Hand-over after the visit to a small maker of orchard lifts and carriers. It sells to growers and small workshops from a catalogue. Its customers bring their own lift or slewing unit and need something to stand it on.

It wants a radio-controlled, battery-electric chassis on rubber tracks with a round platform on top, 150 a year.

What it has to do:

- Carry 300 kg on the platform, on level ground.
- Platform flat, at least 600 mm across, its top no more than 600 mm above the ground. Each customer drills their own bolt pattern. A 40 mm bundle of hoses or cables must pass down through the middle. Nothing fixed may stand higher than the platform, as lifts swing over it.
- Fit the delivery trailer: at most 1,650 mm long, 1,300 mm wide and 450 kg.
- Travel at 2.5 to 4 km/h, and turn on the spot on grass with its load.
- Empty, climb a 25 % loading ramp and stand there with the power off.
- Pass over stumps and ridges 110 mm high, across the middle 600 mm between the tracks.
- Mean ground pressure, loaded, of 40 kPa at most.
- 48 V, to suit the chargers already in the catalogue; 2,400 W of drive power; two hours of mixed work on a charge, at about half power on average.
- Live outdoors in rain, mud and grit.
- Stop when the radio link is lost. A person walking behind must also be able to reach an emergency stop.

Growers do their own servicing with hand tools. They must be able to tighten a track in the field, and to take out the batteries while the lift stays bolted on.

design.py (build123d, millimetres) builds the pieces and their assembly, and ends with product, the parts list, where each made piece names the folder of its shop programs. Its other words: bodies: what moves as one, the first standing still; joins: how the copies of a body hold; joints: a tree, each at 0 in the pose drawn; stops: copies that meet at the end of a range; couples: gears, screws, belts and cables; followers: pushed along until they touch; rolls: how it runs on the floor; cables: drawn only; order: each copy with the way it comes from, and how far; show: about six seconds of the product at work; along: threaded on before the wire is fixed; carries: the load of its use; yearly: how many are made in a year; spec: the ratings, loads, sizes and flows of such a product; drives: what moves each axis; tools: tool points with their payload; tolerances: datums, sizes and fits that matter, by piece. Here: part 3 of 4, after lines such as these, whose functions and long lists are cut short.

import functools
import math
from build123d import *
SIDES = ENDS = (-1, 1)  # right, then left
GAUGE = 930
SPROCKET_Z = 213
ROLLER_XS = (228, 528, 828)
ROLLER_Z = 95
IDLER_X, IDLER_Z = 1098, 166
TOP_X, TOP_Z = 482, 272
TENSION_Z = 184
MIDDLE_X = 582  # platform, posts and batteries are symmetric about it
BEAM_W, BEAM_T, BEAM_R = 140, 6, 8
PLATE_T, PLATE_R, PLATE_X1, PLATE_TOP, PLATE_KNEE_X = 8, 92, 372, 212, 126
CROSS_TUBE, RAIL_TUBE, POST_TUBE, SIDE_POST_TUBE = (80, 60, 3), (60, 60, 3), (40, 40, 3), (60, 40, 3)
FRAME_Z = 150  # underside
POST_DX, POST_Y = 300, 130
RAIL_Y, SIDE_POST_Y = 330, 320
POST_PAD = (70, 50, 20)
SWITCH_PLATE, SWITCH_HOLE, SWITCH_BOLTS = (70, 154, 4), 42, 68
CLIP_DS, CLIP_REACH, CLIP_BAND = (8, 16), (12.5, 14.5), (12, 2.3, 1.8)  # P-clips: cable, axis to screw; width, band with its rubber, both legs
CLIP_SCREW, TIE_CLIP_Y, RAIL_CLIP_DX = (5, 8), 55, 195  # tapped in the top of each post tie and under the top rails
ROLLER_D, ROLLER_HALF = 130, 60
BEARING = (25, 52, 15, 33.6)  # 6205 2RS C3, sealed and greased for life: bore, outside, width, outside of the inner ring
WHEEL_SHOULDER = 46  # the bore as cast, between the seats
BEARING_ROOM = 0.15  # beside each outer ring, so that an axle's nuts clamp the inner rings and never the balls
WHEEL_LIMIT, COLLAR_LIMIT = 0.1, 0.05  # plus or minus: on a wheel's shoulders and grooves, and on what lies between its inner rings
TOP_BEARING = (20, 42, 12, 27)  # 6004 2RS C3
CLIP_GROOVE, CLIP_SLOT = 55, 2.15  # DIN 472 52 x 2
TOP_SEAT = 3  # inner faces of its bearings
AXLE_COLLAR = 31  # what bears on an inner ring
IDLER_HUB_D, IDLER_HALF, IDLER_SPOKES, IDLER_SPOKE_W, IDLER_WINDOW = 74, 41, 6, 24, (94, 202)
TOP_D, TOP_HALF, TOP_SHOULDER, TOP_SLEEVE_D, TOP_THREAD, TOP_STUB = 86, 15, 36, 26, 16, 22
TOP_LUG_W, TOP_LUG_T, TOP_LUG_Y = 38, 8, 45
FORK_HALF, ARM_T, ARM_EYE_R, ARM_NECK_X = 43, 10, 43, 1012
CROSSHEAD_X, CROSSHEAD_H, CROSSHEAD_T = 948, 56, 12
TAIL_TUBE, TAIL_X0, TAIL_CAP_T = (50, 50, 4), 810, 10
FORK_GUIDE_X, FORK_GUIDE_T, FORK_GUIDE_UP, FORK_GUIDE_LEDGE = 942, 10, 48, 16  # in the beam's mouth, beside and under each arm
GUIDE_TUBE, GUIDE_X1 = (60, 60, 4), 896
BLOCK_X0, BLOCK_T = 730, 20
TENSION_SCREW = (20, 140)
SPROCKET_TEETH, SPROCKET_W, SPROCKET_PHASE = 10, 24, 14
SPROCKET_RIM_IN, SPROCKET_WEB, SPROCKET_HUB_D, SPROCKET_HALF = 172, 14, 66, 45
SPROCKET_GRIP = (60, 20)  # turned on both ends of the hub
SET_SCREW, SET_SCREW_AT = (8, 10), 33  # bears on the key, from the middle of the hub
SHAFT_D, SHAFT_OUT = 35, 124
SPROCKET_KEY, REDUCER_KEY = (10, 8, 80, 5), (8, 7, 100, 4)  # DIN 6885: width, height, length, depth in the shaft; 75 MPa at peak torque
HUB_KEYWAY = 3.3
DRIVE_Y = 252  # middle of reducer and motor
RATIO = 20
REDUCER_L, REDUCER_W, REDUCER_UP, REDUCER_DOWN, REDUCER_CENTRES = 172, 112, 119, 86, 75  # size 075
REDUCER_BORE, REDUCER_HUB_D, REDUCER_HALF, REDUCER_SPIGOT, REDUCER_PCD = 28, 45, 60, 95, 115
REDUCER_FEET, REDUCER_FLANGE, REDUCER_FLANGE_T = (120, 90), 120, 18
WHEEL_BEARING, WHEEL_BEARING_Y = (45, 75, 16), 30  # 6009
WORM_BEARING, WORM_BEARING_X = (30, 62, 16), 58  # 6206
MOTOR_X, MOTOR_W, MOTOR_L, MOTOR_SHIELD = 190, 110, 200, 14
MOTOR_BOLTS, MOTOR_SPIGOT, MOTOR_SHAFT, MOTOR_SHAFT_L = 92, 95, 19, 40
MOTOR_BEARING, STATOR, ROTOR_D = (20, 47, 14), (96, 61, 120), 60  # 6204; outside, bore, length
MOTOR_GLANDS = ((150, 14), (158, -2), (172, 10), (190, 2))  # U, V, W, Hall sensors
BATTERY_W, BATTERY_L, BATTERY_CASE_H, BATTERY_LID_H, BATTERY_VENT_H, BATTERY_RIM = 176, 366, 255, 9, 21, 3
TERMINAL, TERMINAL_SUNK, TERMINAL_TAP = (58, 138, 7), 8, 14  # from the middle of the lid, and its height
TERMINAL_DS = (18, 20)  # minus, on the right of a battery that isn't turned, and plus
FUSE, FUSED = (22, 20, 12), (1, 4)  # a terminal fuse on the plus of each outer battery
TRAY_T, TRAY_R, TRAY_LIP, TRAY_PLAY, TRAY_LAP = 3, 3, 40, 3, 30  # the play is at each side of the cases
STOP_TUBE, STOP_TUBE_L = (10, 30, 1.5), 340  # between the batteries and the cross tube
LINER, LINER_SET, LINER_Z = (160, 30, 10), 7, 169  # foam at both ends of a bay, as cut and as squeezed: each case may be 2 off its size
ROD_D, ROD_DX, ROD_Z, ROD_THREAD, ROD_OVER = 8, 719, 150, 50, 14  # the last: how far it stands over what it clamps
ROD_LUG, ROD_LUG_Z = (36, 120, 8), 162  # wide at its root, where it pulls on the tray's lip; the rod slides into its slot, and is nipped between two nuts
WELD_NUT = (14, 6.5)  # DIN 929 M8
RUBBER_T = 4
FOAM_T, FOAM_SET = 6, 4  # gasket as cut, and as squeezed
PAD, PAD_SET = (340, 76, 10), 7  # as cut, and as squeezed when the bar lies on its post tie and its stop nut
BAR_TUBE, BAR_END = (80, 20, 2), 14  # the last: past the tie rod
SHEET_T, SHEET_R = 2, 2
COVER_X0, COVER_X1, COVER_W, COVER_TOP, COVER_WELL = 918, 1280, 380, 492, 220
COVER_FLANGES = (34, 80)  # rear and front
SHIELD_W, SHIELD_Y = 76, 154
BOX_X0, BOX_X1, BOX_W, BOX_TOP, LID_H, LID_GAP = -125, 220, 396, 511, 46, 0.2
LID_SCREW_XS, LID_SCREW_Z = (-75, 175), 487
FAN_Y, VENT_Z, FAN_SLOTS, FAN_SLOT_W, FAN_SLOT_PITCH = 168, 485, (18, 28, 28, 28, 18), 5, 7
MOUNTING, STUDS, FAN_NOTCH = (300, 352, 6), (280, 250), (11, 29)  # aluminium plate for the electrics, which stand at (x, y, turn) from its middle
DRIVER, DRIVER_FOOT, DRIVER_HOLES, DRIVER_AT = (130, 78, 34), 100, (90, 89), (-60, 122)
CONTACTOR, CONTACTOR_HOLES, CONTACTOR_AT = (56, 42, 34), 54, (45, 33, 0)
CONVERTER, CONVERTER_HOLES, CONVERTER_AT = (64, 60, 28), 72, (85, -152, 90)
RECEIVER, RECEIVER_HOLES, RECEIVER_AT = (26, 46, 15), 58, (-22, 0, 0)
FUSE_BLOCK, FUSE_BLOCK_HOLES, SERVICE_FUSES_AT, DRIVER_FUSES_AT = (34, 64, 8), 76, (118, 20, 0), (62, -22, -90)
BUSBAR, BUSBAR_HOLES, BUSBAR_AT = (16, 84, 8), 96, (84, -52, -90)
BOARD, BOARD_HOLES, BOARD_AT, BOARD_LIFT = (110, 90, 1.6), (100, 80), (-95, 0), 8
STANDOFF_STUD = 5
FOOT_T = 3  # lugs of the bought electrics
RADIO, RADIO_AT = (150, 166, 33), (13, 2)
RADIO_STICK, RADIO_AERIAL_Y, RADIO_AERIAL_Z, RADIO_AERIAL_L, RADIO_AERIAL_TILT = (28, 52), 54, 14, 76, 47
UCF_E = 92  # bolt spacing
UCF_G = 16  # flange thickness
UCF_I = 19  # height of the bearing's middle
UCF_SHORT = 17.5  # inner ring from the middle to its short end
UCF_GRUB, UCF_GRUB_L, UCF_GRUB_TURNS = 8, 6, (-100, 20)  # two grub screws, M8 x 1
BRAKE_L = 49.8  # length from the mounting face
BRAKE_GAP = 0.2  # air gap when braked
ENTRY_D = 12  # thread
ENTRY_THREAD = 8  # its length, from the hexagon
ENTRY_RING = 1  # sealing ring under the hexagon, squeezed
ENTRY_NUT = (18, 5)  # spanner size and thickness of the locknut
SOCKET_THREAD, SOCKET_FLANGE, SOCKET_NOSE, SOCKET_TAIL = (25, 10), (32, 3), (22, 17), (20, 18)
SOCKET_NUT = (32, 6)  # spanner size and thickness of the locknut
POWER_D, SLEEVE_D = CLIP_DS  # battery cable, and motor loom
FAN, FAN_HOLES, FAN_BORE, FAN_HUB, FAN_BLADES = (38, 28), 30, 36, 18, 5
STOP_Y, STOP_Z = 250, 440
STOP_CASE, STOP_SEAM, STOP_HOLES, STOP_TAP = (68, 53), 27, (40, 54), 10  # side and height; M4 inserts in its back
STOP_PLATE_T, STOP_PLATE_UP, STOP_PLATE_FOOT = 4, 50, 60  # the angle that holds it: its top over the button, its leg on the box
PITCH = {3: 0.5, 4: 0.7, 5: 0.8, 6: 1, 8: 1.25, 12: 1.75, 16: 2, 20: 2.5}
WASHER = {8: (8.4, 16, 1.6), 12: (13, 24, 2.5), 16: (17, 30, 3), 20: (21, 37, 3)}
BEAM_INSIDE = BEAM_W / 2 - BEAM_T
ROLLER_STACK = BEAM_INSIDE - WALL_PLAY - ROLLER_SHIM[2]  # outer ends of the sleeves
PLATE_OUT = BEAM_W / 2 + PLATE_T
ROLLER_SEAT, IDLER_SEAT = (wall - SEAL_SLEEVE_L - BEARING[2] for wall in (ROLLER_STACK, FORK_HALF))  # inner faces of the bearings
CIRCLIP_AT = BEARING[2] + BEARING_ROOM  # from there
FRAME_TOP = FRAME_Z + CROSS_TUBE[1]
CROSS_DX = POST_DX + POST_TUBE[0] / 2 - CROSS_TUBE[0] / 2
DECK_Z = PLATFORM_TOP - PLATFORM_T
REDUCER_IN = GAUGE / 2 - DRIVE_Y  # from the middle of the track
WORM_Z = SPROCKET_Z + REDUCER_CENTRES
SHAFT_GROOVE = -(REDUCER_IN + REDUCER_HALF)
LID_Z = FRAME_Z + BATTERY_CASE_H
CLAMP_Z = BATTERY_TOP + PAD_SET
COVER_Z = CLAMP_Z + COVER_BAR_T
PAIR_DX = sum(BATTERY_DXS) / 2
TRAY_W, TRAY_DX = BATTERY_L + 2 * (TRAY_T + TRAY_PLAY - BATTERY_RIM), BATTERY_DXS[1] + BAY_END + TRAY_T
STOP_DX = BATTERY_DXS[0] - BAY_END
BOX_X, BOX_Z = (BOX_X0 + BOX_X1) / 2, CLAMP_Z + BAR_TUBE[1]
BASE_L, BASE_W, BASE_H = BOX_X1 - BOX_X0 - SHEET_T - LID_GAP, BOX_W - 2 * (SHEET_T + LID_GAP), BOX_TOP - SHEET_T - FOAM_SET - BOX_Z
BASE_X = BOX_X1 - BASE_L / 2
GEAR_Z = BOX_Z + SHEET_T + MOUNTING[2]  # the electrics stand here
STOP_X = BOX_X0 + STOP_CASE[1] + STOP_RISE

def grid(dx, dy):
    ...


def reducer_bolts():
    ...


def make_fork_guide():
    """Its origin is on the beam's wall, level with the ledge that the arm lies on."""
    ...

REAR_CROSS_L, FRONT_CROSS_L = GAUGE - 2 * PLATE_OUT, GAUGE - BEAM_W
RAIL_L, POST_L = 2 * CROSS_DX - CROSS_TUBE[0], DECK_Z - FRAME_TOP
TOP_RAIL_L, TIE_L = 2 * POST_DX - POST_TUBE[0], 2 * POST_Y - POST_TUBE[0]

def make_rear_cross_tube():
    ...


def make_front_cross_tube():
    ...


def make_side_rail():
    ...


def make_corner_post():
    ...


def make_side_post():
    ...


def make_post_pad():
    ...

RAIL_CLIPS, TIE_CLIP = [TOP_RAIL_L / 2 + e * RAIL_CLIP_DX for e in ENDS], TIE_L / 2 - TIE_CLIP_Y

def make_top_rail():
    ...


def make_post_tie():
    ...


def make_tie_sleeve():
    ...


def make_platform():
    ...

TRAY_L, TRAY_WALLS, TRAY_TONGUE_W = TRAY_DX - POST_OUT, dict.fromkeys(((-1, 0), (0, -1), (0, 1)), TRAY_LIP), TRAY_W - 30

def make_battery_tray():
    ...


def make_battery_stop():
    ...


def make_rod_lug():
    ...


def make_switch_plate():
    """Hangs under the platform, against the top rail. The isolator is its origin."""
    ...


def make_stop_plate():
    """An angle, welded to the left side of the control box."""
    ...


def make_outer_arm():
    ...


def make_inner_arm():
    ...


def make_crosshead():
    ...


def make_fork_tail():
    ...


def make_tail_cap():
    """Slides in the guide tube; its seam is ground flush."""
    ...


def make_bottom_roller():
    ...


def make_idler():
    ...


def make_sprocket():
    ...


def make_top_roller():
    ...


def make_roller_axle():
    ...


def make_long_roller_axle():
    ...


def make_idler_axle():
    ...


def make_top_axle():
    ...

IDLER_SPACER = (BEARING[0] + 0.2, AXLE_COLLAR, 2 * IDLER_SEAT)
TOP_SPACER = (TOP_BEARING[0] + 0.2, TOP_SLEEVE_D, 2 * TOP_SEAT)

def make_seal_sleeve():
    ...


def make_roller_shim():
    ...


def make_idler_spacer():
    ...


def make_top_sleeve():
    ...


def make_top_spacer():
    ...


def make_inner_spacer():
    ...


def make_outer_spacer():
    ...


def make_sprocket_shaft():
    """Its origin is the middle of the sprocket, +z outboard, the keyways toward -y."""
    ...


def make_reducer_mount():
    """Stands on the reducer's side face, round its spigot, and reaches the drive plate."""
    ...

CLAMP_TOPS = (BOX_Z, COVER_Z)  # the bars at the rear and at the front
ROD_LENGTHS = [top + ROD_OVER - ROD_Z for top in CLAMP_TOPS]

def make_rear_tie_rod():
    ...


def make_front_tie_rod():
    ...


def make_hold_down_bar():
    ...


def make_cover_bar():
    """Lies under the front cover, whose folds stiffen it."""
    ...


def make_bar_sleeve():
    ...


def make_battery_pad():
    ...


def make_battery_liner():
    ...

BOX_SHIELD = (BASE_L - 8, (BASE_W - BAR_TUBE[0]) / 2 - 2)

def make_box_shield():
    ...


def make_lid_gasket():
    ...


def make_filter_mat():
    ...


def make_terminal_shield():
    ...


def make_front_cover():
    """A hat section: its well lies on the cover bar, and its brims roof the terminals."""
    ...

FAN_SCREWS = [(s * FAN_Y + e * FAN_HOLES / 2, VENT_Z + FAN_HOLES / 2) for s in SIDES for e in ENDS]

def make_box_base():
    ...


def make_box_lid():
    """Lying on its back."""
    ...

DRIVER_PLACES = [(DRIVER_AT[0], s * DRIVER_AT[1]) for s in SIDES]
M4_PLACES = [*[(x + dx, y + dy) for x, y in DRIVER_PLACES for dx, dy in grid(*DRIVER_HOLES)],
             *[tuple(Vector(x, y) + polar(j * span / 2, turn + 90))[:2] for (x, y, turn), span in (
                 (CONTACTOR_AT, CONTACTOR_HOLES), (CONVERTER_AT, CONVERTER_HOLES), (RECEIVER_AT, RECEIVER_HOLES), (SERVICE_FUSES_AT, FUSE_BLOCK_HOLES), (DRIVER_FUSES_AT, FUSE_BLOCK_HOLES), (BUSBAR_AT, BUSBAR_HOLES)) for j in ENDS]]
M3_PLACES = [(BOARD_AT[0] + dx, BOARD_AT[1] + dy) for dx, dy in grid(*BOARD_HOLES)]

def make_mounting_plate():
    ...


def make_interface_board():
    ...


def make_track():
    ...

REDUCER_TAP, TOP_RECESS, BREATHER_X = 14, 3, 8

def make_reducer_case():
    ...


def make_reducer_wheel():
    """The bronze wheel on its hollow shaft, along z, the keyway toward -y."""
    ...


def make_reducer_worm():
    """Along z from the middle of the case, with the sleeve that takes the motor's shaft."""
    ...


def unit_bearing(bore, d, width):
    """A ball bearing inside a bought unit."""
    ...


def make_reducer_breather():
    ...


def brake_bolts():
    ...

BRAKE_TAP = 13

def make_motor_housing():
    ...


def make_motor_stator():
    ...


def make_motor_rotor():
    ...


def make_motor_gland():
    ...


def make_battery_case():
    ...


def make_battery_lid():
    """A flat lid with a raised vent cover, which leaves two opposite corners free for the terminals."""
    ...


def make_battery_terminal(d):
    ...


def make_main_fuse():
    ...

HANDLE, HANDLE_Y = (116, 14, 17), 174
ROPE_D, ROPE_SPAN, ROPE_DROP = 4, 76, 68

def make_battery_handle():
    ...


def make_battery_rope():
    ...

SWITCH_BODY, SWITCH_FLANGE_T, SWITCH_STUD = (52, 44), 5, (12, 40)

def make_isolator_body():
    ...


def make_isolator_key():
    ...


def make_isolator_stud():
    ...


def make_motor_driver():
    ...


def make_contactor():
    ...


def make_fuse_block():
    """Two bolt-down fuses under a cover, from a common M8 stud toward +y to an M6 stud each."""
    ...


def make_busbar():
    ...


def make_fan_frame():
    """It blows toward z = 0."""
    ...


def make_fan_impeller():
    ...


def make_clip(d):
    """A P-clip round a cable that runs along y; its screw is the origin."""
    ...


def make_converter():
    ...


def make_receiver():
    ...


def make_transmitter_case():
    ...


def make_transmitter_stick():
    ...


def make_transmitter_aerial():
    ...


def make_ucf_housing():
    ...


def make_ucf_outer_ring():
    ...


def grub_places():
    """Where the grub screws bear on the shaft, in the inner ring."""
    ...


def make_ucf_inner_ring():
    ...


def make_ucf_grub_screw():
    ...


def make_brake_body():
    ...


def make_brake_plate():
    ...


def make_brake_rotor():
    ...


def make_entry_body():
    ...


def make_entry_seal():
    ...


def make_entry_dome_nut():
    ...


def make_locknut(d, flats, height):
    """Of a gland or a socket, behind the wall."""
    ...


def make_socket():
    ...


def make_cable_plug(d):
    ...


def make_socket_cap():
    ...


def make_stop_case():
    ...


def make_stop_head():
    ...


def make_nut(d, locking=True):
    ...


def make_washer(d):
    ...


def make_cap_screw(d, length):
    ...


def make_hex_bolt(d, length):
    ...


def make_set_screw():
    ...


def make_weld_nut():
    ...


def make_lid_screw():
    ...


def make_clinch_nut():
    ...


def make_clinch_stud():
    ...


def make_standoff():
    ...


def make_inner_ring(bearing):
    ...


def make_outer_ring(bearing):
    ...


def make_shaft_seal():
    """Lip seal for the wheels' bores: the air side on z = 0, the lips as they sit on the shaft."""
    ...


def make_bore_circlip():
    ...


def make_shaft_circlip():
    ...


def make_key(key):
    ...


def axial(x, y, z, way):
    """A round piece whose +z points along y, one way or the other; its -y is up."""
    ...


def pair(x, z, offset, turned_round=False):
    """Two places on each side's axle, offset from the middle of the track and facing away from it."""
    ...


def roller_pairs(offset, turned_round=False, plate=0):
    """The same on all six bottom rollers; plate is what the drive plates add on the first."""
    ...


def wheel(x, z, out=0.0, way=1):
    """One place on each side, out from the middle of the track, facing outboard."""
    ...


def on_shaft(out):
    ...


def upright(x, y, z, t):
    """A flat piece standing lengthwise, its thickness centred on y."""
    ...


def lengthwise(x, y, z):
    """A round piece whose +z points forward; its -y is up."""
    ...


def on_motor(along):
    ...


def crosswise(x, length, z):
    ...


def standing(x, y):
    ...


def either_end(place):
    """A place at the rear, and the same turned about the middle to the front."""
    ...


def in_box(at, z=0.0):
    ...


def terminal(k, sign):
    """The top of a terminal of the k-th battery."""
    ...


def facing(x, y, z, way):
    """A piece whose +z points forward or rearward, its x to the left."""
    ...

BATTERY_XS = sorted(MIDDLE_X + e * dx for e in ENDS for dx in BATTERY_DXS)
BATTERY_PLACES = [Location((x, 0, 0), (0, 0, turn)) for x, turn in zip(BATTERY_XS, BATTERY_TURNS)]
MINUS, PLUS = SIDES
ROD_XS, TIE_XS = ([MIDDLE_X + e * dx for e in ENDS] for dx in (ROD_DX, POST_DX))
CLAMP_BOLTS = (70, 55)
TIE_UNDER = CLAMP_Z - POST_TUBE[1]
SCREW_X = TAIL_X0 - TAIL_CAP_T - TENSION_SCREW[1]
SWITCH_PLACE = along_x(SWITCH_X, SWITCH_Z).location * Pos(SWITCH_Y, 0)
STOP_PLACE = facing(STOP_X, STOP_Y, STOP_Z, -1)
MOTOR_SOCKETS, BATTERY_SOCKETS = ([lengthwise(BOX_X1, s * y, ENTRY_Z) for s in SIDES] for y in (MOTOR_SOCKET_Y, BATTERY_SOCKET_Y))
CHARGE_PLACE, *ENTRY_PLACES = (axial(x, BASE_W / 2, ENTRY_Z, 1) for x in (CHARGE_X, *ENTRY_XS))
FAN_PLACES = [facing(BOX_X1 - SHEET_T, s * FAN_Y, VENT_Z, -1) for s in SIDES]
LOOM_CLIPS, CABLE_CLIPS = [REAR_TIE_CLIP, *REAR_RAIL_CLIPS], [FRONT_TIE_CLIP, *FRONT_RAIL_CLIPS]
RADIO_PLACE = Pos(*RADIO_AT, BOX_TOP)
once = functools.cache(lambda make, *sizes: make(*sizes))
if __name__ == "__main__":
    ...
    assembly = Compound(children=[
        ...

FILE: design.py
        *[Plane((FORK_GUIDE_X + (1 + e) * FORK_GUIDE_T / 2, s * GAUGE / 2 + e * BEAM_INSIDE, TENSION_Z - GUIDE_TUBE[1] / 2), x_dir=(0, -e, 0), z_dir=(-e, 0, 0)).location * once(make_fork_guide) for s in SIDES for e in ENDS],  # Fork guide
        crosswise(MIDDLE_X - CROSS_DX, REAR_CROSS_L, (FRAME_Z + FRAME_TOP) / 2) * make_rear_cross_tube(),  # Rear cross tube-1
        crosswise(MIDDLE_X + CROSS_DX, FRONT_CROSS_L, (FRAME_Z + FRAME_TOP) / 2) * make_front_cross_tube(),  # Front cross tube-1
        *[Pos(MIDDLE_X - RAIL_L / 2, s * RAIL_Y, (FRAME_Z + FRAME_TOP) / 2) * once(make_side_rail) for s in SIDES],  # Side rail
        *[standing(x, s * POST_Y) * once(make_corner_post) for x in TIE_XS for s in SIDES],  # Corner post
        *[standing(MIDDLE_X, s * SIDE_POST_Y) * once(make_side_post) for s in SIDES],  # Side post
        *[Pos(MIDDLE_X, s * SIDE_POST_Y, DECK_Z - POST_PAD[2]) * once(make_post_pad) for s in SIDES],  # Post pad
        *[Pos(MIDDLE_X - TOP_RAIL_L / 2, s * POST_Y, DECK_Z - POST_TUBE[1] / 2) * once(make_top_rail) for s in SIDES],  # Top rail
        *[place * once(make_post_tie) for place in either_end(crosswise(TIE_XS[0], TIE_L, CLAMP_Z - POST_TUBE[1] / 2))],  # Post tie
        *[Pos(x, 0, TIE_UNDER) * once(make_tie_sleeve) for x in TIE_XS],  # Tie sleeve
        Pos(MIDDLE_X, 0, DECK_Z) * make_platform(),  # Platform-1
        *[place * once(make_battery_tray) for place in either_end(Pos(MIDDLE_X - TRAY_DX + TRAY_L / 2, 0, FRAME_Z - TRAY_T))],  # Battery tray
        *[place * once(make_battery_stop) for place in either_end(crosswise(MIDDLE_X - STOP_DX + STOP_TUBE[0] / 2, STOP_TUBE_L, FRAME_Z + STOP_TUBE[1] / 2))],  # Battery stop
        *[place * once(make_rod_lug) for place in either_end(Pos(MIDDLE_X - TRAY_DX, 0, ROD_LUG_Z))],  # Rod lug
        SWITCH_PLACE * Pos(0, 0, -SWITCH_PLATE[2]) * make_switch_plate(),  # Isolator plate-1

        *[Pos(0, s * GAUGE / 2, 0) * once(make_track) for s in SIDES],  # Rubber track
        *[axial(x, s * GAUGE / 2, ROLLER_Z, s) * Rot(0, 0, 30) * once(make_bottom_roller) for s in SIDES for x in ROLLER_XS],  # Bottom roller
        *[place * once(make_long_roller_axle) for place in wheel(ROLLER_XS[0], ROLLER_Z)],  # Long roller axle
        *[axial(x, s * GAUGE / 2, ROLLER_Z, s) * once(make_roller_axle) for s in SIDES for x in ROLLER_XS[1:]],  # Roller axle
        *[place * make_inner_ring(BEARING) for place in roller_pairs(ROLLER_SEAT)],  # Roller bearing inner ring
        *[place * make_outer_ring(BEARING) for place in roller_pairs(ROLLER_SEAT)],  # Roller bearing outer ring
        *[place * once(make_bore_circlip) for place in roller_pairs(ROLLER_SEAT + CIRCLIP_AT)],  # Roller circlip
        *[place * once(make_shaft_seal) for place in roller_pairs(ROLLER_HALF, True)],  # Roller seal
        *[place * once(make_seal_sleeve) for place in roller_pairs(ROLLER_STACK, True) + wheel(IDLER_X, IDLER_Z, -FORK_HALF)],  # Seal sleeve
        *[place * once(make_roller_shim) for place in roller_pairs(ROLLER_STACK)],  # Roller shim
        *[place * make_washer(20) for place in roller_pairs(BEAM_W / 2, plate=PLATE_T)],  # Roller washer
        *[place * make_nut(20) for place in roller_pairs(BEAM_W / 2 + WASHER[20][2], plate=PLATE_T)],  # Roller nut

        *[place * once(make_top_roller) for place in wheel(TOP_X, TOP_Z)],  # Top roller
        *[place * once(make_top_axle) for place in wheel(TOP_X, TOP_Z)],  # Top roller axle
        *[place * make_inner_ring(TOP_BEARING) for place in pair(TOP_X, TOP_Z, TOP_SEAT)],  # Top bearing inner ring
        *[place * make_outer_ring(TOP_BEARING) for place in pair(TOP_X, TOP_Z, TOP_SEAT)],  # Top bearing outer ring
        *[place * once(make_top_spacer) for place in wheel(TOP_X, TOP_Z, -TOP_SEAT)],  # Top roller spacer
        *[place * once(make_top_sleeve) for place in pair(TOP_X, TOP_Z, TOP_SEAT + TOP_BEARING[2])],  # Top roller sleeve
        *[place * make_washer(16) for place in pair(TOP_X, TOP_Z, TOP_LUG_Y + TOP_LUG_T)],  # Top roller washer
        *[place * make_nut(16, False) for place in pair(TOP_X, TOP_Z, TOP_LUG_Y + TOP_LUG_T + WASHER[16][2])],  # Top roller nut with thread lock

        *[upright(IDLER_X, s * (GAUGE / 2 + FORK_HALF + ARM_T / 2), IDLER_Z, ARM_T) * once(make_outer_arm) for s in SIDES],  # Outer fork arm
        *[upright(IDLER_X, s * (GAUGE / 2 - FORK_HALF - ARM_T / 2), IDLER_Z, ARM_T) * once(make_inner_arm) for s in SIDES],  # Inner fork arm
        *[lengthwise(CROSSHEAD_X, s * GAUGE / 2, TENSION_Z) * once(make_crosshead) for s in SIDES],  # Fork crosshead
        *[Pos(TAIL_X0, s * GAUGE / 2, TENSION_Z) * once(make_fork_tail) for s in SIDES],  # Fork tail
        *[lengthwise(TAIL_X0 - TAIL_CAP_T, s * GAUGE / 2, TENSION_Z) * once(make_tail_cap) for s in SIDES],  # Tail cap
        *[Location((SCREW_X, s * GAUGE / 2, TENSION_Z), (0, -90, 0)) * make_hex_bolt(*TENSION_SCREW) for s in SIDES],  # Tension screw
        *[Location((BLOCK_X0, s * GAUGE / 2, TENSION_Z), (0, -90, 0)) * make_nut(20, False) for s in SIDES],  # Tension locknut
        *[place * Rot(0, 0, 30) * once(make_idler) for place in wheel(IDLER_X, IDLER_Z)],  # Idler
        *[place * once(make_idler_axle) for place in wheel(IDLER_X, IDLER_Z, way=-1)],  # Idler axle
        *[place * make_inner_ring(BEARING) for place in pair(IDLER_X, IDLER_Z, IDLER_SEAT)],  # Idler bearing inner ring
        *[place * make_outer_ring(BEARING) for place in pair(IDLER_X, IDLER_Z, IDLER_SEAT)],  # Idler bearing outer ring
        *[place * once(make_bore_circlip) for place in pair(IDLER_X, IDLER_Z, IDLER_SEAT + CIRCLIP_AT)],  # Idler circlip
        *[place * once(make_shaft_seal) for place in pair(IDLER_X, IDLER_Z, IDLER_HALF, True)],  # Idler seal
        *[place * once(make_idler_spacer) for place in wheel(IDLER_X, IDLER_Z, -IDLER_SEAT)],  # Idler spacer
        *[place * make_washer(20) for place in wheel(IDLER_X, IDLER_Z, -FORK_HALF - ARM_T, -1)],  # Idler washer
        *[place * make_nut(20) for place in wheel(IDLER_X, IDLER_Z, -FORK_HALF - ARM_T - WASHER[20][2], -1)],  # Idler nut

        *[place * once(make_sprocket) for place in on_shaft(0)],  # Sprocket
        *[place * once(make_sprocket_shaft) for place in on_shaft(0)],  # Sprocket shaft
        *[place * Location((0, SPROCKET_KEY[3] - SHAFT_D / 2, 0), (90, 0, 90)) * once(make_key, SPROCKET_KEY) for place in on_shaft(0)],  # Sprocket key
        *[place * Location((0, REDUCER_KEY[3] - REDUCER_BORE / 2, 0), (90, 0, 90)) * once(make_key, REDUCER_KEY) for place in on_shaft(-REDUCER_IN)],  # Reducer key
        *[place * Location((0, SPROCKET_KEY[3] - SPROCKET_KEY[1] - SHAFT_D / 2 - SET_SCREW[1], 0), (90, 0, 0)) * once(make_set_screw) for place in on_shaft(SET_SCREW_AT)],  # Sprocket set screw with thread lock
        *[place * once(make_inner_spacer) for place in on_shaft(REDUCER_HALF - REDUCER_IN)],  # Inner shaft spacer

        *[place * once(make_outer_spacer) for place in on_shaft(SPROCKET_HALF)],  # Outer shaft spacer
        *[place * once(make_shaft_circlip) for place in on_shaft(SHAFT_GROOVE - 1.5)],  # Shaft circlip
        *[place * once(make_ucf_housing) for place in wheel(0, SPROCKET_Z, PLATE_OUT)],  # Flange bearing housing
        *[place * once(make_ucf_outer_ring) for place in wheel(0, SPROCKET_Z, PLATE_OUT + UCF_I)],  # Flange bearing outer ring
        *[place * once(make_ucf_inner_ring) for place in on_shaft(PLATE_OUT + UCF_I - UCF_SHORT)],  # Flange bearing inner ring
        *[place * grub * once(make_ucf_grub_screw) for place in on_shaft(PLATE_OUT + UCF_I - UCF_SHORT) for grub in grub_places()],  # Flange bearing grub screw
        *[place * Pos(*p) * make_washer(12) for place in wheel(0, SPROCKET_Z, PLATE_OUT + UCF_G) for p in grid(UCF_E, UCF_E)],  # Flange bearing washer
        *[place * Pos(*p) * make_cap_screw(12, 45) for place in wheel(0, SPROCKET_Z, PLATE_OUT + UCF_G + WASHER[12][2]) for p in grid(UCF_E, UCF_E)],  # Flange bearing screw
        *[place * Pos(*p) * make_nut(12) for place in wheel(0, SPROCKET_Z, BEAM_W / 2, -1) for p in grid(UCF_E, UCF_E)],  # Flange bearing nut
        *[place * once(make_reducer_mount) for place in wheel(0, SPROCKET_Z, REDUCER_W / 2 - REDUCER_IN)],  # Reducer mount
        *[place * Pos(p) * make_washer(8) for place in wheel(0, SPROCKET_Z, -BEAM_W / 2) for p in reducer_bolts()],  # Reducer washer
        *[place * Pos(p) * make_cap_screw(8, 100) for place in wheel(0, SPROCKET_Z, WASHER[8][2] - BEAM_W / 2) for p in reducer_bolts()],  # Reducer screw with thread lock
        *[Pos(0, s * DRIVE_Y, SPROCKET_Z) * once(make_reducer_case) for s in SIDES],  # Reducer case
        *[place * once(make_reducer_wheel) for place in on_shaft(-REDUCER_IN)],  # Reducer wheel
        *[place * once(make_reducer_worm) for place in on_motor(-MOTOR_X)],  # Reducer worm
        *[axial(0, s * DRIVE_Y + e * WHEEL_BEARING_Y, SPROCKET_Z, e) * once(unit_bearing, *WHEEL_BEARING) for s in SIDES for e in ENDS],  # Reducer wheel bearing
        *[place * Pos(0, 0, z) * once(unit_bearing, *WORM_BEARING) for place in on_motor(-MOTOR_X) for z in (-WORM_BEARING_X - WORM_BEARING[2], WORM_BEARING_X)],  # Reducer worm bearing
        *[Pos(BREATHER_X, s * DRIVE_Y - 8, SPROCKET_Z + REDUCER_UP - TOP_RECESS) * once(make_reducer_breather) for s in SIDES],  # Reducer breather
        *[place * once(make_motor_housing) for place in on_motor(0)],  # Motor housing
        *[place * once(make_motor_stator) for place in on_motor(MOTOR_L / 2)],  # Motor stator
        *[place * once(make_motor_rotor) for place in on_motor(0)],  # Motor rotor
        *[place * Pos(0, 0, z) * once(unit_bearing, *MOTOR_BEARING) for place in on_motor(0) for z in (2, MOTOR_L - 2 - MOTOR_BEARING[2])],  # Motor bearing
        *[Pos(MOTOR_X + x, s * DRIVE_Y + y, WORM_Z + MOTOR_W / 2) * once(make_motor_gland) for s in SIDES for x, y in MOTOR_GLANDS],  # Motor gland
        *[place * Pos(*p) * make_cap_screw(8, 30) for place in on_motor(MOTOR_SHIELD) for p in grid(MOTOR_BOLTS, MOTOR_BOLTS)],  # Motor screw with thread lock
        *[place * once(make_brake_body) for place in on_motor(MOTOR_L)],  # Brake body
        *[place * once(make_brake_plate) for place in on_motor(MOTOR_L + BRAKE_GAP)],  # Brake plate
        *[place * once(make_brake_rotor) for place in on_motor(MOTOR_L + BRAKE_GAP / 2)],  # Brake disc
        *[place * Pos(p) * make_cap_screw(5, 60) for place in on_motor(MOTOR_L + BRAKE_L) for p in brake_bolts()],  # Brake screw with thread lock

        *[place * Pos(0, 0, FRAME_Z) * once(make_battery_case) for place in BATTERY_PLACES],  # Battery case
        *[place * Pos(0, 0, LID_Z) * once(make_battery_lid) for place in BATTERY_PLACES],  # Battery lid
        *[terminal(k, MINUS) * once(make_battery_terminal, TERMINAL_DS[0]) for k in range(1, 5)],  # Battery minus terminal
        *[terminal(k, PLUS) * once(make_battery_terminal, TERMINAL_DS[1]) for k in range(1, 5)],  # Battery plus terminal
        *[terminal(k, sign) * make_hex_bolt(8, 12) for k in range(1, 5) for sign in (MINUS, PLUS) if sign == MINUS or k not in FUSED],  # Terminal bolt
        *[terminal(k, PLUS) * once(make_main_fuse) for k in FUSED],  # Main fuse
        *[terminal(k, PLUS) * Pos(0, 0, FUSE[2]) * make_hex_bolt(8, 25) for k in FUSED],  # Fuse bolt
        *[Pos(x, s * HANDLE_Y, LID_Z + BATTERY_LID_H) * once(make_battery_handle) for x in BATTERY_XS for s in SIDES],  # Battery handle
        *[Pos(x, s * (BATTERY_L / 2 - BATTERY_RIM + ROPE_D / 2), LID_Z - 10) * once(make_battery_rope) for x in BATTERY_XS for s in SIDES],  # Battery rope
        *[Pos(MIDDLE_X + e * PAIR_DX, 0, CLAMP_Z - PAD[2]) * once(make_battery_pad) for e in ENDS],  # Battery pad
        *[place * once(make_battery_liner) for dx, way in ((TRAY_DX - TRAY_T, 1), (STOP_DX, -1)) for place in either_end(facing(MIDDLE_X - dx, 0, LINER_Z, way))],  # Battery liner
        *[Location((COVER_X1 - SHEET_T, s * SHIELD_Y, COVER_TOP - COVER_FLANGES[1]), (0, -90, 0)) * once(make_terminal_shield) for s in SIDES],  # Terminal shield
        Pos((COVER_X0 + COVER_X1) / 2, 0, COVER_Z) * make_front_cover(),  # Front cover-1
        Location((ROD_XS[1] + BAR_END, 0, CLAMP_Z), (0, 0, 180)) * make_cover_bar(),  # Cover bar-1
        Pos(ROD_XS[0] - BAR_END, 0, CLAMP_Z + BAR_TUBE[1] / 2) * make_hold_down_bar(),  # Hold-down bar-1
        *[Pos(x, 0, CLAMP_Z) * once(make_bar_sleeve) for x in (ROD_XS[0], TIE_XS[0])],  # Bar sleeve
        Pos(ROD_XS[0], 0, ROD_Z) * make_rear_tie_rod(),  # Rear tie rod-1
        Pos(ROD_XS[1], 0, ROD_Z) * make_front_tie_rod(),  # Front tie rod-1
        *[Pos(x, 0, ROD_LUG_Z + ROD_LUG[2]) * make_nut(8, False) for x in ROD_XS],  # Rod jam nut
        *[Location((x, 0, ROD_LUG_Z), (180, 0, 0)) * make_nut(8) for x in ROD_XS],  # Rod foot nut
        *[Location((x, 0, CLAMP_Z), (180, 0, 0)) * make_nut(8, False) for x in ROD_XS],  # Rod stop nut
        *[Pos(x, 0, z) * make_washer(8) for x, z in zip(ROD_XS, CLAMP_TOPS)],  # Clamp washer
        *[Pos(x, 0, z + WASHER[8][2]) * make_nut(8) for x, z in zip(ROD_XS, CLAMP_TOPS)],  # Clamp nut
        *[Pos(x, 0, z) * once(make_weld_nut) for x, z in zip(TIE_XS, CLAMP_TOPS)],  # Weld nut
        Location((TIE_XS[0], 0, TIE_UNDER), (180, 0, 0)) * make_hex_bolt(8, CLAMP_BOLTS[0]),  # Bar bolt with nylon patch-1
        Location((TIE_XS[1], 0, TIE_UNDER), (180, 0, 0)) * make_hex_bolt(8, CLAMP_BOLTS[1]),  # Cover bolt with nylon patch-1

        Pos(BASE_X, 0, BOX_Z) * make_box_base(),  # Control box base-1
        Location((BOX_X, 0, BOX_TOP), (180, 0, 0)) * make_box_lid(),  # Control box lid-1
        Pos(BASE_X, 0, BOX_TOP - SHEET_T - FOAM_T) * make_lid_gasket(),  # Lid gasket-1
        *[Pos(BASE_X, s * (BASE_W - 1 - BOX_SHIELD[1]) / 2, BOX_Z - RUBBER_T) * once(make_box_shield) for s in SIDES],  # Box shield
        *[axial(x, s * (BASE_W / 2 - SHEET_T), LID_SCREW_Z, -s) * once(make_clinch_nut) for s in SIDES for x in LID_SCREW_XS],  # Clinch nut
        *[axial(x, s * BOX_W / 2, LID_SCREW_Z, s) * once(make_lid_screw) for s in SIDES for x in LID_SCREW_XS],  # Lid screw with thread lock
        *[place * once(make_entry_body) for place in ENTRY_PLACES],  # Cable gland body
        *[place * once(make_entry_seal) for place in ENTRY_PLACES],  # Cable gland seal
        *[place * once(make_entry_dome_nut) for place in ENTRY_PLACES],  # Cable gland dome nut
        *[place * once(make_locknut, ENTRY_D, *ENTRY_NUT) for place in ENTRY_PLACES],  # Cable gland locknut
        *[place * once(make_socket) for place in MOTOR_SOCKETS],  # Motor socket
        *[place * once(make_locknut, SOCKET_THREAD[0], *SOCKET_NUT) for place in MOTOR_SOCKETS],  # Motor socket nut
        *[place * once(make_cable_plug, SLEEVE_D) for place in MOTOR_SOCKETS],  # Motor plug
        *[place * once(make_socket) for place in BATTERY_SOCKETS],  # Battery socket
        *[place * once(make_locknut, SOCKET_THREAD[0], *SOCKET_NUT) for place in BATTERY_SOCKETS],  # Battery socket nut
        *[place * once(make_cable_plug, POWER_D) for place in BATTERY_SOCKETS],  # Battery plug
        CHARGE_PLACE * once(make_socket),  # Charging socket-1
        CHARGE_PLACE * once(make_locknut, SOCKET_THREAD[0], *SOCKET_NUT),  # Charging socket nut-1
        CHARGE_PLACE * make_socket_cap(),  # Charging socket cap-1
        *[place * once(make_fan_frame) for place in FAN_PLACES],  # Fan frame
        *[place * once(make_fan_impeller) for place in FAN_PLACES],  # Fan impeller
        *[facing(BOX_X1, y, z, 1) * make_cap_screw(3, 35) for y, z in FAN_SCREWS],  # Fan screw
        *[facing(BOX_X1 - SHEET_T - FAN[1], y, z, -1) * make_nut(3) for y, z in FAN_SCREWS],  # Fan nut
        *[facing(BOX_X1 - BASE_L + SHEET_T, s * DRIVER_AT[1], VENT_Z, 1) * once(make_filter_mat) for s in SIDES],  # Filter mat
        *[in_box(p, BOX_Z - GEAR_Z) * once(make_clinch_stud) for p in grid(*STUDS)],  # Clinch stud
        *[in_box(p) * make_nut(5) for p in grid(*STUDS)],  # Plate nut
        in_box((0, 0), -MOUNTING[2]) * make_mounting_plate(),  # Mounting plate-1
        *[in_box(p) * once(make_motor_driver) for p in DRIVER_PLACES],  # Motor driver
        in_box(CONTACTOR_AT) * make_contactor(),  # Contactor-1
        in_box(CONVERTER_AT) * make_converter(),  # Converter-1
        in_box(RECEIVER_AT) * make_receiver(),  # Receiver-1
        in_box(SERVICE_FUSES_AT) * once(make_fuse_block),  # Service fuse block-1
        in_box(DRIVER_FUSES_AT) * once(make_fuse_block),  # Driver fuse block-1
        in_box(BUSBAR_AT) * make_busbar(),  # Negative busbar-1
        *[in_box(p, FOOT_T) * make_cap_screw(4, 8) for p in M4_PLACES],  # Electrics screw with nylon patch
        *[in_box(p) * once(make_standoff) for p in M3_PLACES],  # Standoff
        in_box(BOARD_AT, BOARD_LIFT) * make_interface_board(),  # Interface board-1
        *[in_box(p, BOARD_LIFT + BOARD[2]) * make_cap_screw(3, 6) for p in M3_PLACES],  # Board screw with thread lock

        SWITCH_PLACE * make_isolator_body(),  # Isolator body-1
        SWITCH_PLACE * make_isolator_key(),  # Isolator key-1
        *[SWITCH_PLACE * Pos(j * SWITCH_STUD[0], 0) * once(make_isolator_stud) for j in ENDS],  # Isolator stud
        *[SWITCH_PLACE * Pos(0, j * SWITCH_BOLTS / 2, SWITCH_FLANGE_T) * make_cap_screw(6, 20) for j in ENDS],  # Isolator screw
        *[SWITCH_PLACE * Location((0, j * SWITCH_BOLTS / 2, -SWITCH_PLATE[2]), (180, 0, 0)) * make_nut(6) for j in ENDS],  # Isolator nut
        facing(STOP_X, STOP_Y, STOP_Z, 1) * make_stop_plate(),  # Stop button plate-1
        STOP_PLACE * make_stop_case(),  # Emergency stop case-1
        STOP_PLACE * make_stop_head(),  # Emergency stop head-1
        *[facing(STOP_X + STOP_PLATE_T, STOP_Y + dy, STOP_Z + dz, 1) * make_cap_screw(4, 12) for dy, dz in grid(*STOP_HOLES)],  # Stop screw with nylon patch
        *[place * once(make_clip, SLEEVE_D) for place in LOOM_CLIPS],  # Loom clip
        *[place * once(make_clip, POWER_D) for place in CABLE_CLIPS],  # Cable clip
        *[place * Pos(0, 0, CLIP_BAND[2]) * make_cap_screw(*CLIP_SCREW) for place in LOOM_CLIPS + CABLE_CLIPS],  # Clip screw with nylon patch

        RADIO_PLACE * make_transmitter_case(),  # Transmitter case-1
        *[RADIO_PLACE * Pos(RADIO_STICK[0], j * RADIO_STICK[1], RADIO[2] - 4) * once(make_transmitter_stick) for j in ENDS],  # Transmitter stick
        *[RADIO_PLACE * Pos(RADIO[0] / 2, j * RADIO_AERIAL_Y, RADIO_AERIAL_Z) * once(make_transmitter_aerial) for j in ENDS],  # Transmitter aerial
    ])


# The product

def n(name, *numbers):
    return [f"{name}-{k}" for k in numbers]


def nth(name, k, each):
    """The k-th set of copies, where each set has so many."""
    return n(name, *range((k - 1) * each + 1, k * each + 1))


def made(name, material, finish, **more):
    return {name: {"folder": name.lower().replace(" ", "_").replace("-", "_"), "material": material, "finish": finish, **more}}


def unit(name, **parts):
    """The parts of one bought unit: material, finish, grams, and threads if it has any."""
    return {piece.replace("_", " "): {"bought": name, **dict(zip(("material", "finish", "grams", "threads"), facts))} for piece, facts in parts.items()}


def tapped(d, mouth, depth):
    return {"male": False, "d": d, "pitch": PITCH[d], "from": list(mouth), "to": list(Vector(*mouth) + Vector(*depth))}


def put(copies, way=None, travel=0, **more):
    return {"put": [copies] if isinstance(copies, str) else copies, **({"from": list(way), "travel": travel} if way else {}), **more}


def across(way):
    return (0, way, 0)


ABOVE, BELOW, AHEAD, BEHIND = (0, 0, 1), (0, 0, -1), (1, 0, 0), (-1, 0, 0)
KEY_SIDE = (math.sin(math.radians(SPROCKET_PHASE)), 0, math.cos(math.radians(SPROCKET_PHASE)))
STEEL, BLACK, ZINC, GREY_RUBBER = "mild steel S235", "black paint", "zinc steel", "#8d9196 rubber"

pieces = {}
for name in ("Right beam", "Left beam", "Bearing plate", "Reducer plate", "Top roller lug", "Guide tube", "Fork guide", "Tension block", "Rear cross tube", "Front cross tube", "Side rail", "Corner post", "Side post",
             "Post pad", "Top rail", "Post tie", "Tie sleeve", "Bar sleeve", "Battery tray", "Battery stop", "Rod lug", "Isolator plate", "Stop button plate", "Outer fork arm", "Inner fork arm", "Fork crosshead", "Fork tail", "Tail cap", "Hold-down bar", "Cover bar", "Platform"):
    pieces |= made(name, STEEL, BLACK)
for name in ("Front cover", "Control box base", "Control box lid"):
    pieces |= made(name, "steel DC01", BLACK)
for name in ("Long roller axle", "Roller axle", "Top roller axle", "Seal sleeve"):
    pieces |= made(name, "steel C45", ZINC)
for name in ("Top roller spacer", "Top roller sleeve", "Idler spacer", "Inner shaft spacer", "Outer shaft spacer"):
    pieces |= made(name, STEEL, ZINC)
for name in ("Terminal shield", "Box shield"):
    pieces |= made(name, "rubber EPDM", GREY_RUBBER)
for name in ("Battery pad", "Battery liner", "Lid gasket"):
    pieces |= made(name, "foam", "black rubber")  # closed-cell EPDM
pieces |= made("Filter mat", "foam", "dark grey rubber")  # open-cell, 30 pores an inch
pieces |= made("Roller shim", "galvanised steel DX51D", ZINC)
pieces |= made("Bottom roller", "cast iron", BLACK) | made("Idler", "ductile iron", BLACK) | made("Sprocket", "ductile iron", BLACK) | made("Top roller", "steel C45", BLACK) | made("Idler axle", "steel C45", BLACK)
pieces |= made("Sprocket shaft", "steel C45", ZINC) | made("Reducer mount", "aluminium 6061-T6", "black anodised aluminium")
for name, length in zip(("Rear tie rod", "Front tie rod"), ROD_LENGTHS):
    pieces |= made(name, STEEL, "#b8232f paint", threads=[{**tapped(ROD_D, (0, 0, z), (0, 0, ROD_THREAD)), "male": True} for z in (0, length - ROD_THREAD)])
pieces["Tension block"]["threads"] = [tapped(TENSION_SCREW[0], (0, 0, 0), (0, 0, BLOCK_T))]
pieces["Post tie"]["threads"] = [tapped(CLIP_SCREW[0], (TIE_CLIP, 0, POST_TUBE[1] / 2), (0, 0, -POST_TUBE[2]))]
pieces["Top rail"]["threads"] = [tapped(CLIP_SCREW[0], (x, 0, -POST_TUBE[1] / 2), (0, 0, POST_TUBE[2])) for x in RAIL_CLIPS]
pieces["Sprocket"]["threads"] = [tapped(SET_SCREW[0], (0, -SPROCKET_GRIP[0] / 2, SET_SCREW_AT), (0, (SPROCKET_GRIP[0] - SHAFT_D) / 2 - HUB_KEYWAY, 0))]
pieces |= made("Mounting plate", "aluminium 5052-H32", "aluminium") | made("Interface board", "FR4", "green plastic")
for name, standard in {"Roller washer": "ISO7089 M20", "Roller nut": "ISO7040 M20", "Idler washer": "ISO7089 M20",
                       "Idler nut": "ISO7040 M20", "Top roller washer": "ISO7089 M16", "Tension locknut": "ISO4032 M20", "Flange bearing washer": "ISO7089 M12", "Flange bearing nut": "ISO7040 M12",
                       "Reducer washer": "ISO7089 M8", "Reducer screw with thread lock": "ISO4762 M8x100", "Motor screw with thread lock": "ISO4762 M8x30",
                       "Brake screw with thread lock": "ISO4762 M5x60", "Rod jam nut": "ISO4032 M8", "Rod foot nut": "ISO7040 M8", "Rod stop nut": "ISO4032 M8", "Clamp washer": "ISO7089 M8", "Clamp nut": "ISO7040 M8",
                       "Bar bolt with nylon patch": f"ISO4017 M8x{CLAMP_BOLTS[0]}", "Cover bolt with nylon patch": f"ISO4017 M8x{CLAMP_BOLTS[1]}", "Clinch nut": "CLINCH M5", "Clinch stud": "STUD M5x16", "Plate nut": "ISO7040 M5",
                       "Electrics screw with nylon patch": "ISO4762 M4x8", "Board screw with thread lock": "ISO4762 M3x6", "Isolator screw": "ISO4762 M6x20", "Isolator nut": "ISO7040 M6",
                       "Stop screw with nylon patch": "ISO4762 M4x12", "Clip screw with nylon patch": "ISO4762 M5x8", "Fan screw": "ISO4762 M3x35", "Fan nut": "ISO10511 M3",
                       "Terminal bolt": "ISO4017 M8x12", "Fuse bolt": "ISO4017 M8x25"}.items():
    pieces[name] = {"bought": standard, "finish": ZINC}
for name, standard in {"Top roller nut with thread lock": "ISO4032 M16", "Tension screw": f"ISO4017 M20x{TENSION_SCREW[1]}", "Flange bearing screw": "ISO4762 M12x45", "Lid screw with thread lock": "ISO7380 M5x10",
                       "Sprocket set screw with thread lock": "ISO4026 M8x10"}.items():
    pieces[name] = {"bought": standard, "finish": "blackened steel"}
pieces |= unit("rubber track 180 x 72 x 42, steel cords and cores", Rubber_track=("rubber", "#3a3b3f rubber", 22000))
pieces |= unit("sealed ball bearing 6205 2RS C3, 25 x 52 x 15", **{f"{kind}_bearing_{part}_ring": ("bearing steel 100Cr6", "bright steel", grams) for kind in ("Roller", "Idler") for part, grams in (("inner", 40), ("outer", 90))})
pieces |= unit("sealed ball bearing 6004 2RS C3, 20 x 42 x 12", Top_bearing_inner_ring=("bearing steel 100Cr6", "bright steel", 22), Top_bearing_outer_ring=("bearing steel 100Cr6", "bright steel", 47))
pieces |= unit("bore circlip DIN 472 52 x 2, groove 55 x 2.15", Roller_circlip=("spring steel", "blackened spring steel", 8.8))
pieces["Idler circlip"] = pieces["Roller circlip"]
pieces |= unit("shaft circlip DIN 471 28 x 1.5, groove 26.6 x 1.6", Shaft_circlip=("spring steel", "blackened spring steel", 2.7))
pieces |= unit("rotary shaft seal 35 x 52 x 7, type AS, nbr", Roller_seal=("rubber", "black rubber", 17.9))
pieces["Idler seal"] = pieces["Roller seal"]
pieces |= unit("parallel key DIN6885 A 10 x 8 x 80, steel C45", Sprocket_key=("steel C45", "bright steel", 49))
pieces |= unit("parallel key DIN6885 A 8 x 7 x 100, steel C45", Reducer_key=("steel C45", "bright steel", 43))
pieces |= unit("square flange bearing UCF207 with two grub screws, for a shaft of 35", Flange_bearing_housing=("cast iron", "#3f6b55 paint", 1020),
               Flange_bearing_outer_ring=("bearing steel 100Cr6 with rubber seals", "bright steel", 264),
               Flange_bearing_inner_ring=("bearing steel 100Cr6", "bright steel", 212, [{**tapped(UCF_GRUB, grub.position, Plane(grub).z_dir * UCF_GRUB_L), "pitch": 1} for grub in grub_places()]),
               Flange_bearing_grub_screw=("alloy steel 42CrMo4", "blackened steel", 2, [{"male": True, "d": UCF_GRUB, "pitch": 1, "from": [0, 0, 0], "to": [0, 0, UCF_GRUB_L]}]))
pieces |= unit(f"worm gearbox NMRV075, ratio {RATIO}, 210 N m, hollow shaft 28, oil bath with lip seals",
               Reducer_case=("aluminium A380", "#9fadb8 paint", 4400, [*[tapped(8, (p.X, j * REDUCER_W / 2, p.Y), (0, -j * REDUCER_TAP, 0)) for j in ENDS for p in reducer_bolts()],
                                                                       *[tapped(8, (MOTOR_X, y, REDUCER_CENTRES + z), (-REDUCER_FLANGE_T, 0, 0)) for y, z in grid(MOTOR_BOLTS, MOTOR_BOLTS)]]),
               Reducer_wheel=("phosphor bronze", "bronze", 2500), Reducer_worm=("case-hardening steel 16MnCr5", "bright steel", 1200), Reducer_wheel_bearing=("bearing steel 100Cr6", "bright steel", 240),
               Reducer_worm_bearing=("bearing steel 100Cr6", "bright steel", 200), Reducer_breather=("brass C360", "brass", 15))
pieces |= unit("brushless motor 110 frame, 48 V 1200 W, 1500 rpm, 7.6 N m, Hall sensor encoder, IP54",
               Motor_housing=("aluminium 6063-T6", "#1c1c24 paint", 1900, [tapped(5, (p.X, p.Y, MOTOR_L), (0, 0, -BRAKE_TAP)) for p in brake_bolts()]),
               Motor_stator=("electrical steel M400-50A", "copper", 3200), Motor_rotor=("steel C45", "bright steel", 2200), Motor_bearing=("bearing steel 100Cr6", "bright steel", 105), Motor_gland=("brass C360", "nickel", 12))
pieces |= unit("spring-applied brake 8 N m, 24 V, bore 19, 103 x 49.8, flange", Brake_body=(STEEL, ZINC, 1439), Brake_plate=(STEEL, ZINC, 348), Brake_disc=("steel hub, aluminium disc with linings", "black linings", 144))
pieces |= unit("lead-acid traction battery 12 V 100 Ah, M8 terminals", Battery_case=("PP", "#e6ebf2 plastic", 23500), Battery_lid=("PP", "#c0281e plastic", 500),
               **{f"Battery_{sign}_terminal": ("lead", "grey steel", grams, [tapped(8, (0, 0, 0), (0, 0, -TERMINAL_TAP))]) for sign, grams in (("minus", 33), ("plus", 42))},
               Battery_handle=("PP", "#3563c9 plastic", 18), Battery_rope=("PP rope", "white plastic", 4))
pieces |= unit("brushless motor driver 48 V 1500 W, 35 A, 70 A peak, Hall input, ready output", Motor_driver=("aluminium", "black anodised aluminium", 520))
pieces |= unit("DC contactor 48 V 150 A, coil 24 V 6 W, with precharge resistor", Contactor=("PBT-GF30", "black plastic", 260))
pieces |= unit("terminal fuse CF8, 100 A 58 V, slow, sealed, with its insulating bush", Main_fuse=("PBT-GF30", "black plastic", 16))
pieces |= unit("hexagon weld nut DIN 929 M8", Weld_nut=(STEEL, BLACK, 6, [tapped(ROD_D, (0, 0, 0), (0, 0, WELD_NUT[1]))]))
pieces |= unit("two-way MIDI fuse block 58 V with cover, fuses 50 A and 50 A", Driver_fuse_block=("PBT-GF30", "black plastic", 80))
pieces |= unit("two-way MIDI fuse block 58 V with cover, fuses 30 A and 10 A", Service_fuse_block=("PBT-GF30", "black plastic", 80))
pieces |= unit("busbar 150 A, five M6 studs on an insulating base", Negative_busbar=("PBT-GF30", "black plastic", 95))
pieces |= unit("fan 38 x 38 x 28, 24 V 6 W, ball bearings, IP55", Fan_frame=("PBT-GF30", "black plastic", 32), Fan_impeller=("PBT-GF30", "black plastic", 14))
for name, mate, rating in (("Motor", "plug", "3 poles 48 V 50 A and 7 poles 3 A"), ("Battery", "plug", "1 pole 48 V 120 A, keyed by polarity"), ("Charging", "socket_cap", "2 poles 48 V 40 A, with cap")):
    pieces |= unit(f"push-lock panel connector M25, {rating}, touch-proof, IP67", **{
        f"{name}_socket": ("pa6", "black plastic", 30, [{"male": True, "d": SOCKET_THREAD[0], "pitch": 1.5, "from": [0, 0, 0], "to": [0, 0, -SOCKET_THREAD[1]]}]),
        f"{name}_socket_nut": ("pa6", "black plastic", 3, [{"male": False, "d": SOCKET_THREAD[0], "pitch": 1.5, "from": [0, 0, -SHEET_T], "to": [0, 0, -SHEET_T - SOCKET_NUT[1]]}]),
        f"{name}_{mate}": ("pa6", "black plastic", 35 if mate == "plug" else 5)})
for name, d in (("Cable_clip", POWER_D), ("Loom_clip", SLEEVE_D)):
    pieces |= unit(f"cushioned steel cable clamp for {d} mm, band 12 wide, M5", **{name: ("zinc steel", "black rubber", d / 2)})
pieces |= unit("DC/DC converter 48 V to 24 V 5 A, potted", Converter=("aluminium", "aluminium", 220))
pieces |= unit("radio receiver 2.4 GHz 6 channels 5 V, failsafe set to no pulses, with external aerial lead", Receiver=("ABS", "black plastic", 18))
pieces |= unit("battery isolator switch 48 V 200 A with detented key", Isolator_body=("PA6-GF30", "#dcd27a plastic", 170), Isolator_key=("PA6-GF30", "#d01f35 plastic", 22), Isolator_stud=("copper", "copper", 38))
pieces |= unit("enclosed emergency stop switch IP66, latching mushroom, two break contacts 24 V 6 A, with gland", Emergency_stop_head=("pa6", "red plastic", 14),
               Emergency_stop_case=("PC", "#e8c31c plastic", 150, [tapped(4, (x, y, 0), (0, 0, STOP_TAP)) for x, y in grid(*STOP_HOLES)]))
pieces |= unit("two-stick radio transmitter 2.4 GHz with its own cells", Transmitter_case=("ABS", "#22232b plastic", 430), Transmitter_stick=("aluminium", "#b3195a paint", 4), Transmitter_aerial=("ABS", "black plastic", 8))
pieces |= unit(f"brass spacer pillar M3, {BOARD_LIFT} high with a stud of {STANDOFF_STUD}",
               Standoff=("brass", "brass", 1.8, [{"male": True, "d": 3, "pitch": 0.5, "from": [0, 0, -0.75], "to": [0, 0, -STANDOFF_STUD]}, tapped(3, (0, 0, BOARD_LIFT), (0, 0, -6))]))
pieces |= unit("cable gland M12 x 1.5, cable 3 to 6 mm, nylon, IP68", Cable_gland_seal=("rubber", "black rubber", 0.6), Cable_gland_dome_nut=("pa6", "black plastic", 1.3),
               Cable_gland_body=("pa6", "black plastic", 2, [{"male": True, "d": ENTRY_D, "pitch": 1.5, "from": [0, 0, ENTRY_RING], "to": [0, 0, ENTRY_RING - ENTRY_THREAD]}]),
               Cable_gland_locknut=("pa6", "black plastic", 0.9, [{"male": False, "d": ENTRY_D, "pitch": 1.5, "from": [0, 0, -SHEET_T], "to": [0, 0, -SHEET_T - ENTRY_NUT[1]]}]))


def lengths(limit, datum, *faces):
    """Faces (r, z) of a turned piece that are held to the first."""
    return {"datums": [[datum[0], 0, datum[1]]], "features": [{"at": [r, 0, z], "place": limit} for r, z in faces]}


def both_ends(bore, d, z):
    return [((bore + d) / 4, e * z) for e in ENDS]


tolerances = {"Top roller": lengths(WHEEL_LIMIT, *both_ends(TOP_SHOULDER, TOP_BEARING[1], TOP_SEAT - BEARING_ROOM)),
              "Top roller spacer": lengths(COLLAR_LIMIT, *[(r, z + TOP_SEAT) for r, z in both_ends(*TOP_SPACER[:2], TOP_SEAT)]),
              "Idler spacer": lengths(COLLAR_LIMIT, *[(r, z + IDLER_SEAT) for r, z in both_ends(*IDLER_SPACER[:2], IDLER_SEAT)])}
for name, seat in (("Bottom roller", ROLLER_SEAT), ("Idler", IDLER_SEAT)):
    tolerances[name] = lengths(WHEEL_LIMIT, *both_ends(WHEEL_SHOULDER, BEARING[1], seat - BEARING_ROOM), *both_ends(BEARING[1], CLIP_GROOVE, seat + CIRCLIP_AT + CLIP_SLOT))
for name in ("Long roller axle", "Roller axle"):
    tolerances[name] = lengths(COLLAR_LIMIT, *both_ends(BEARING[0], AXLE_COLLAR, ROLLER_SEAT))

bodies, joints, joins, couples, followers, stops, drives = {"frame": []}, [], [], [], [], [], []
beam_steps, gear_steps = {}, []
DEGREES_A_MM = 360 / PITCH[TENSION_SCREW[0]]


def join(how, *pairs):
    joins.extend([a, b, how] for a, b in pairs)


def hinge(name, on, x, y, z, axis=(0, 1, 0)):
    joints.append({"name": name, "type": "hinge", "on": on, "moves": name, "at": [x, y, z], "axis": list(axis)})


def bearing_steps(kind, numbers, clips=True):
    """Bearing, circlip and seal from each end of a wheel. The first bearing is pressed to its shoulder; the second, by both rings, until it meets the collar or spacer."""
    steps = []
    for e, j in zip(ENDS, numbers):
        steps.append(put([f"{kind} bearing inner ring-{j}", f"{kind} bearing outer ring-{j}"], across(e), 80))
        steps += [put(f"{kind} circlip-{j}", across(e), 70), put(f"{kind} seal-{j}", across(e), 60)] if clips else []
    return steps
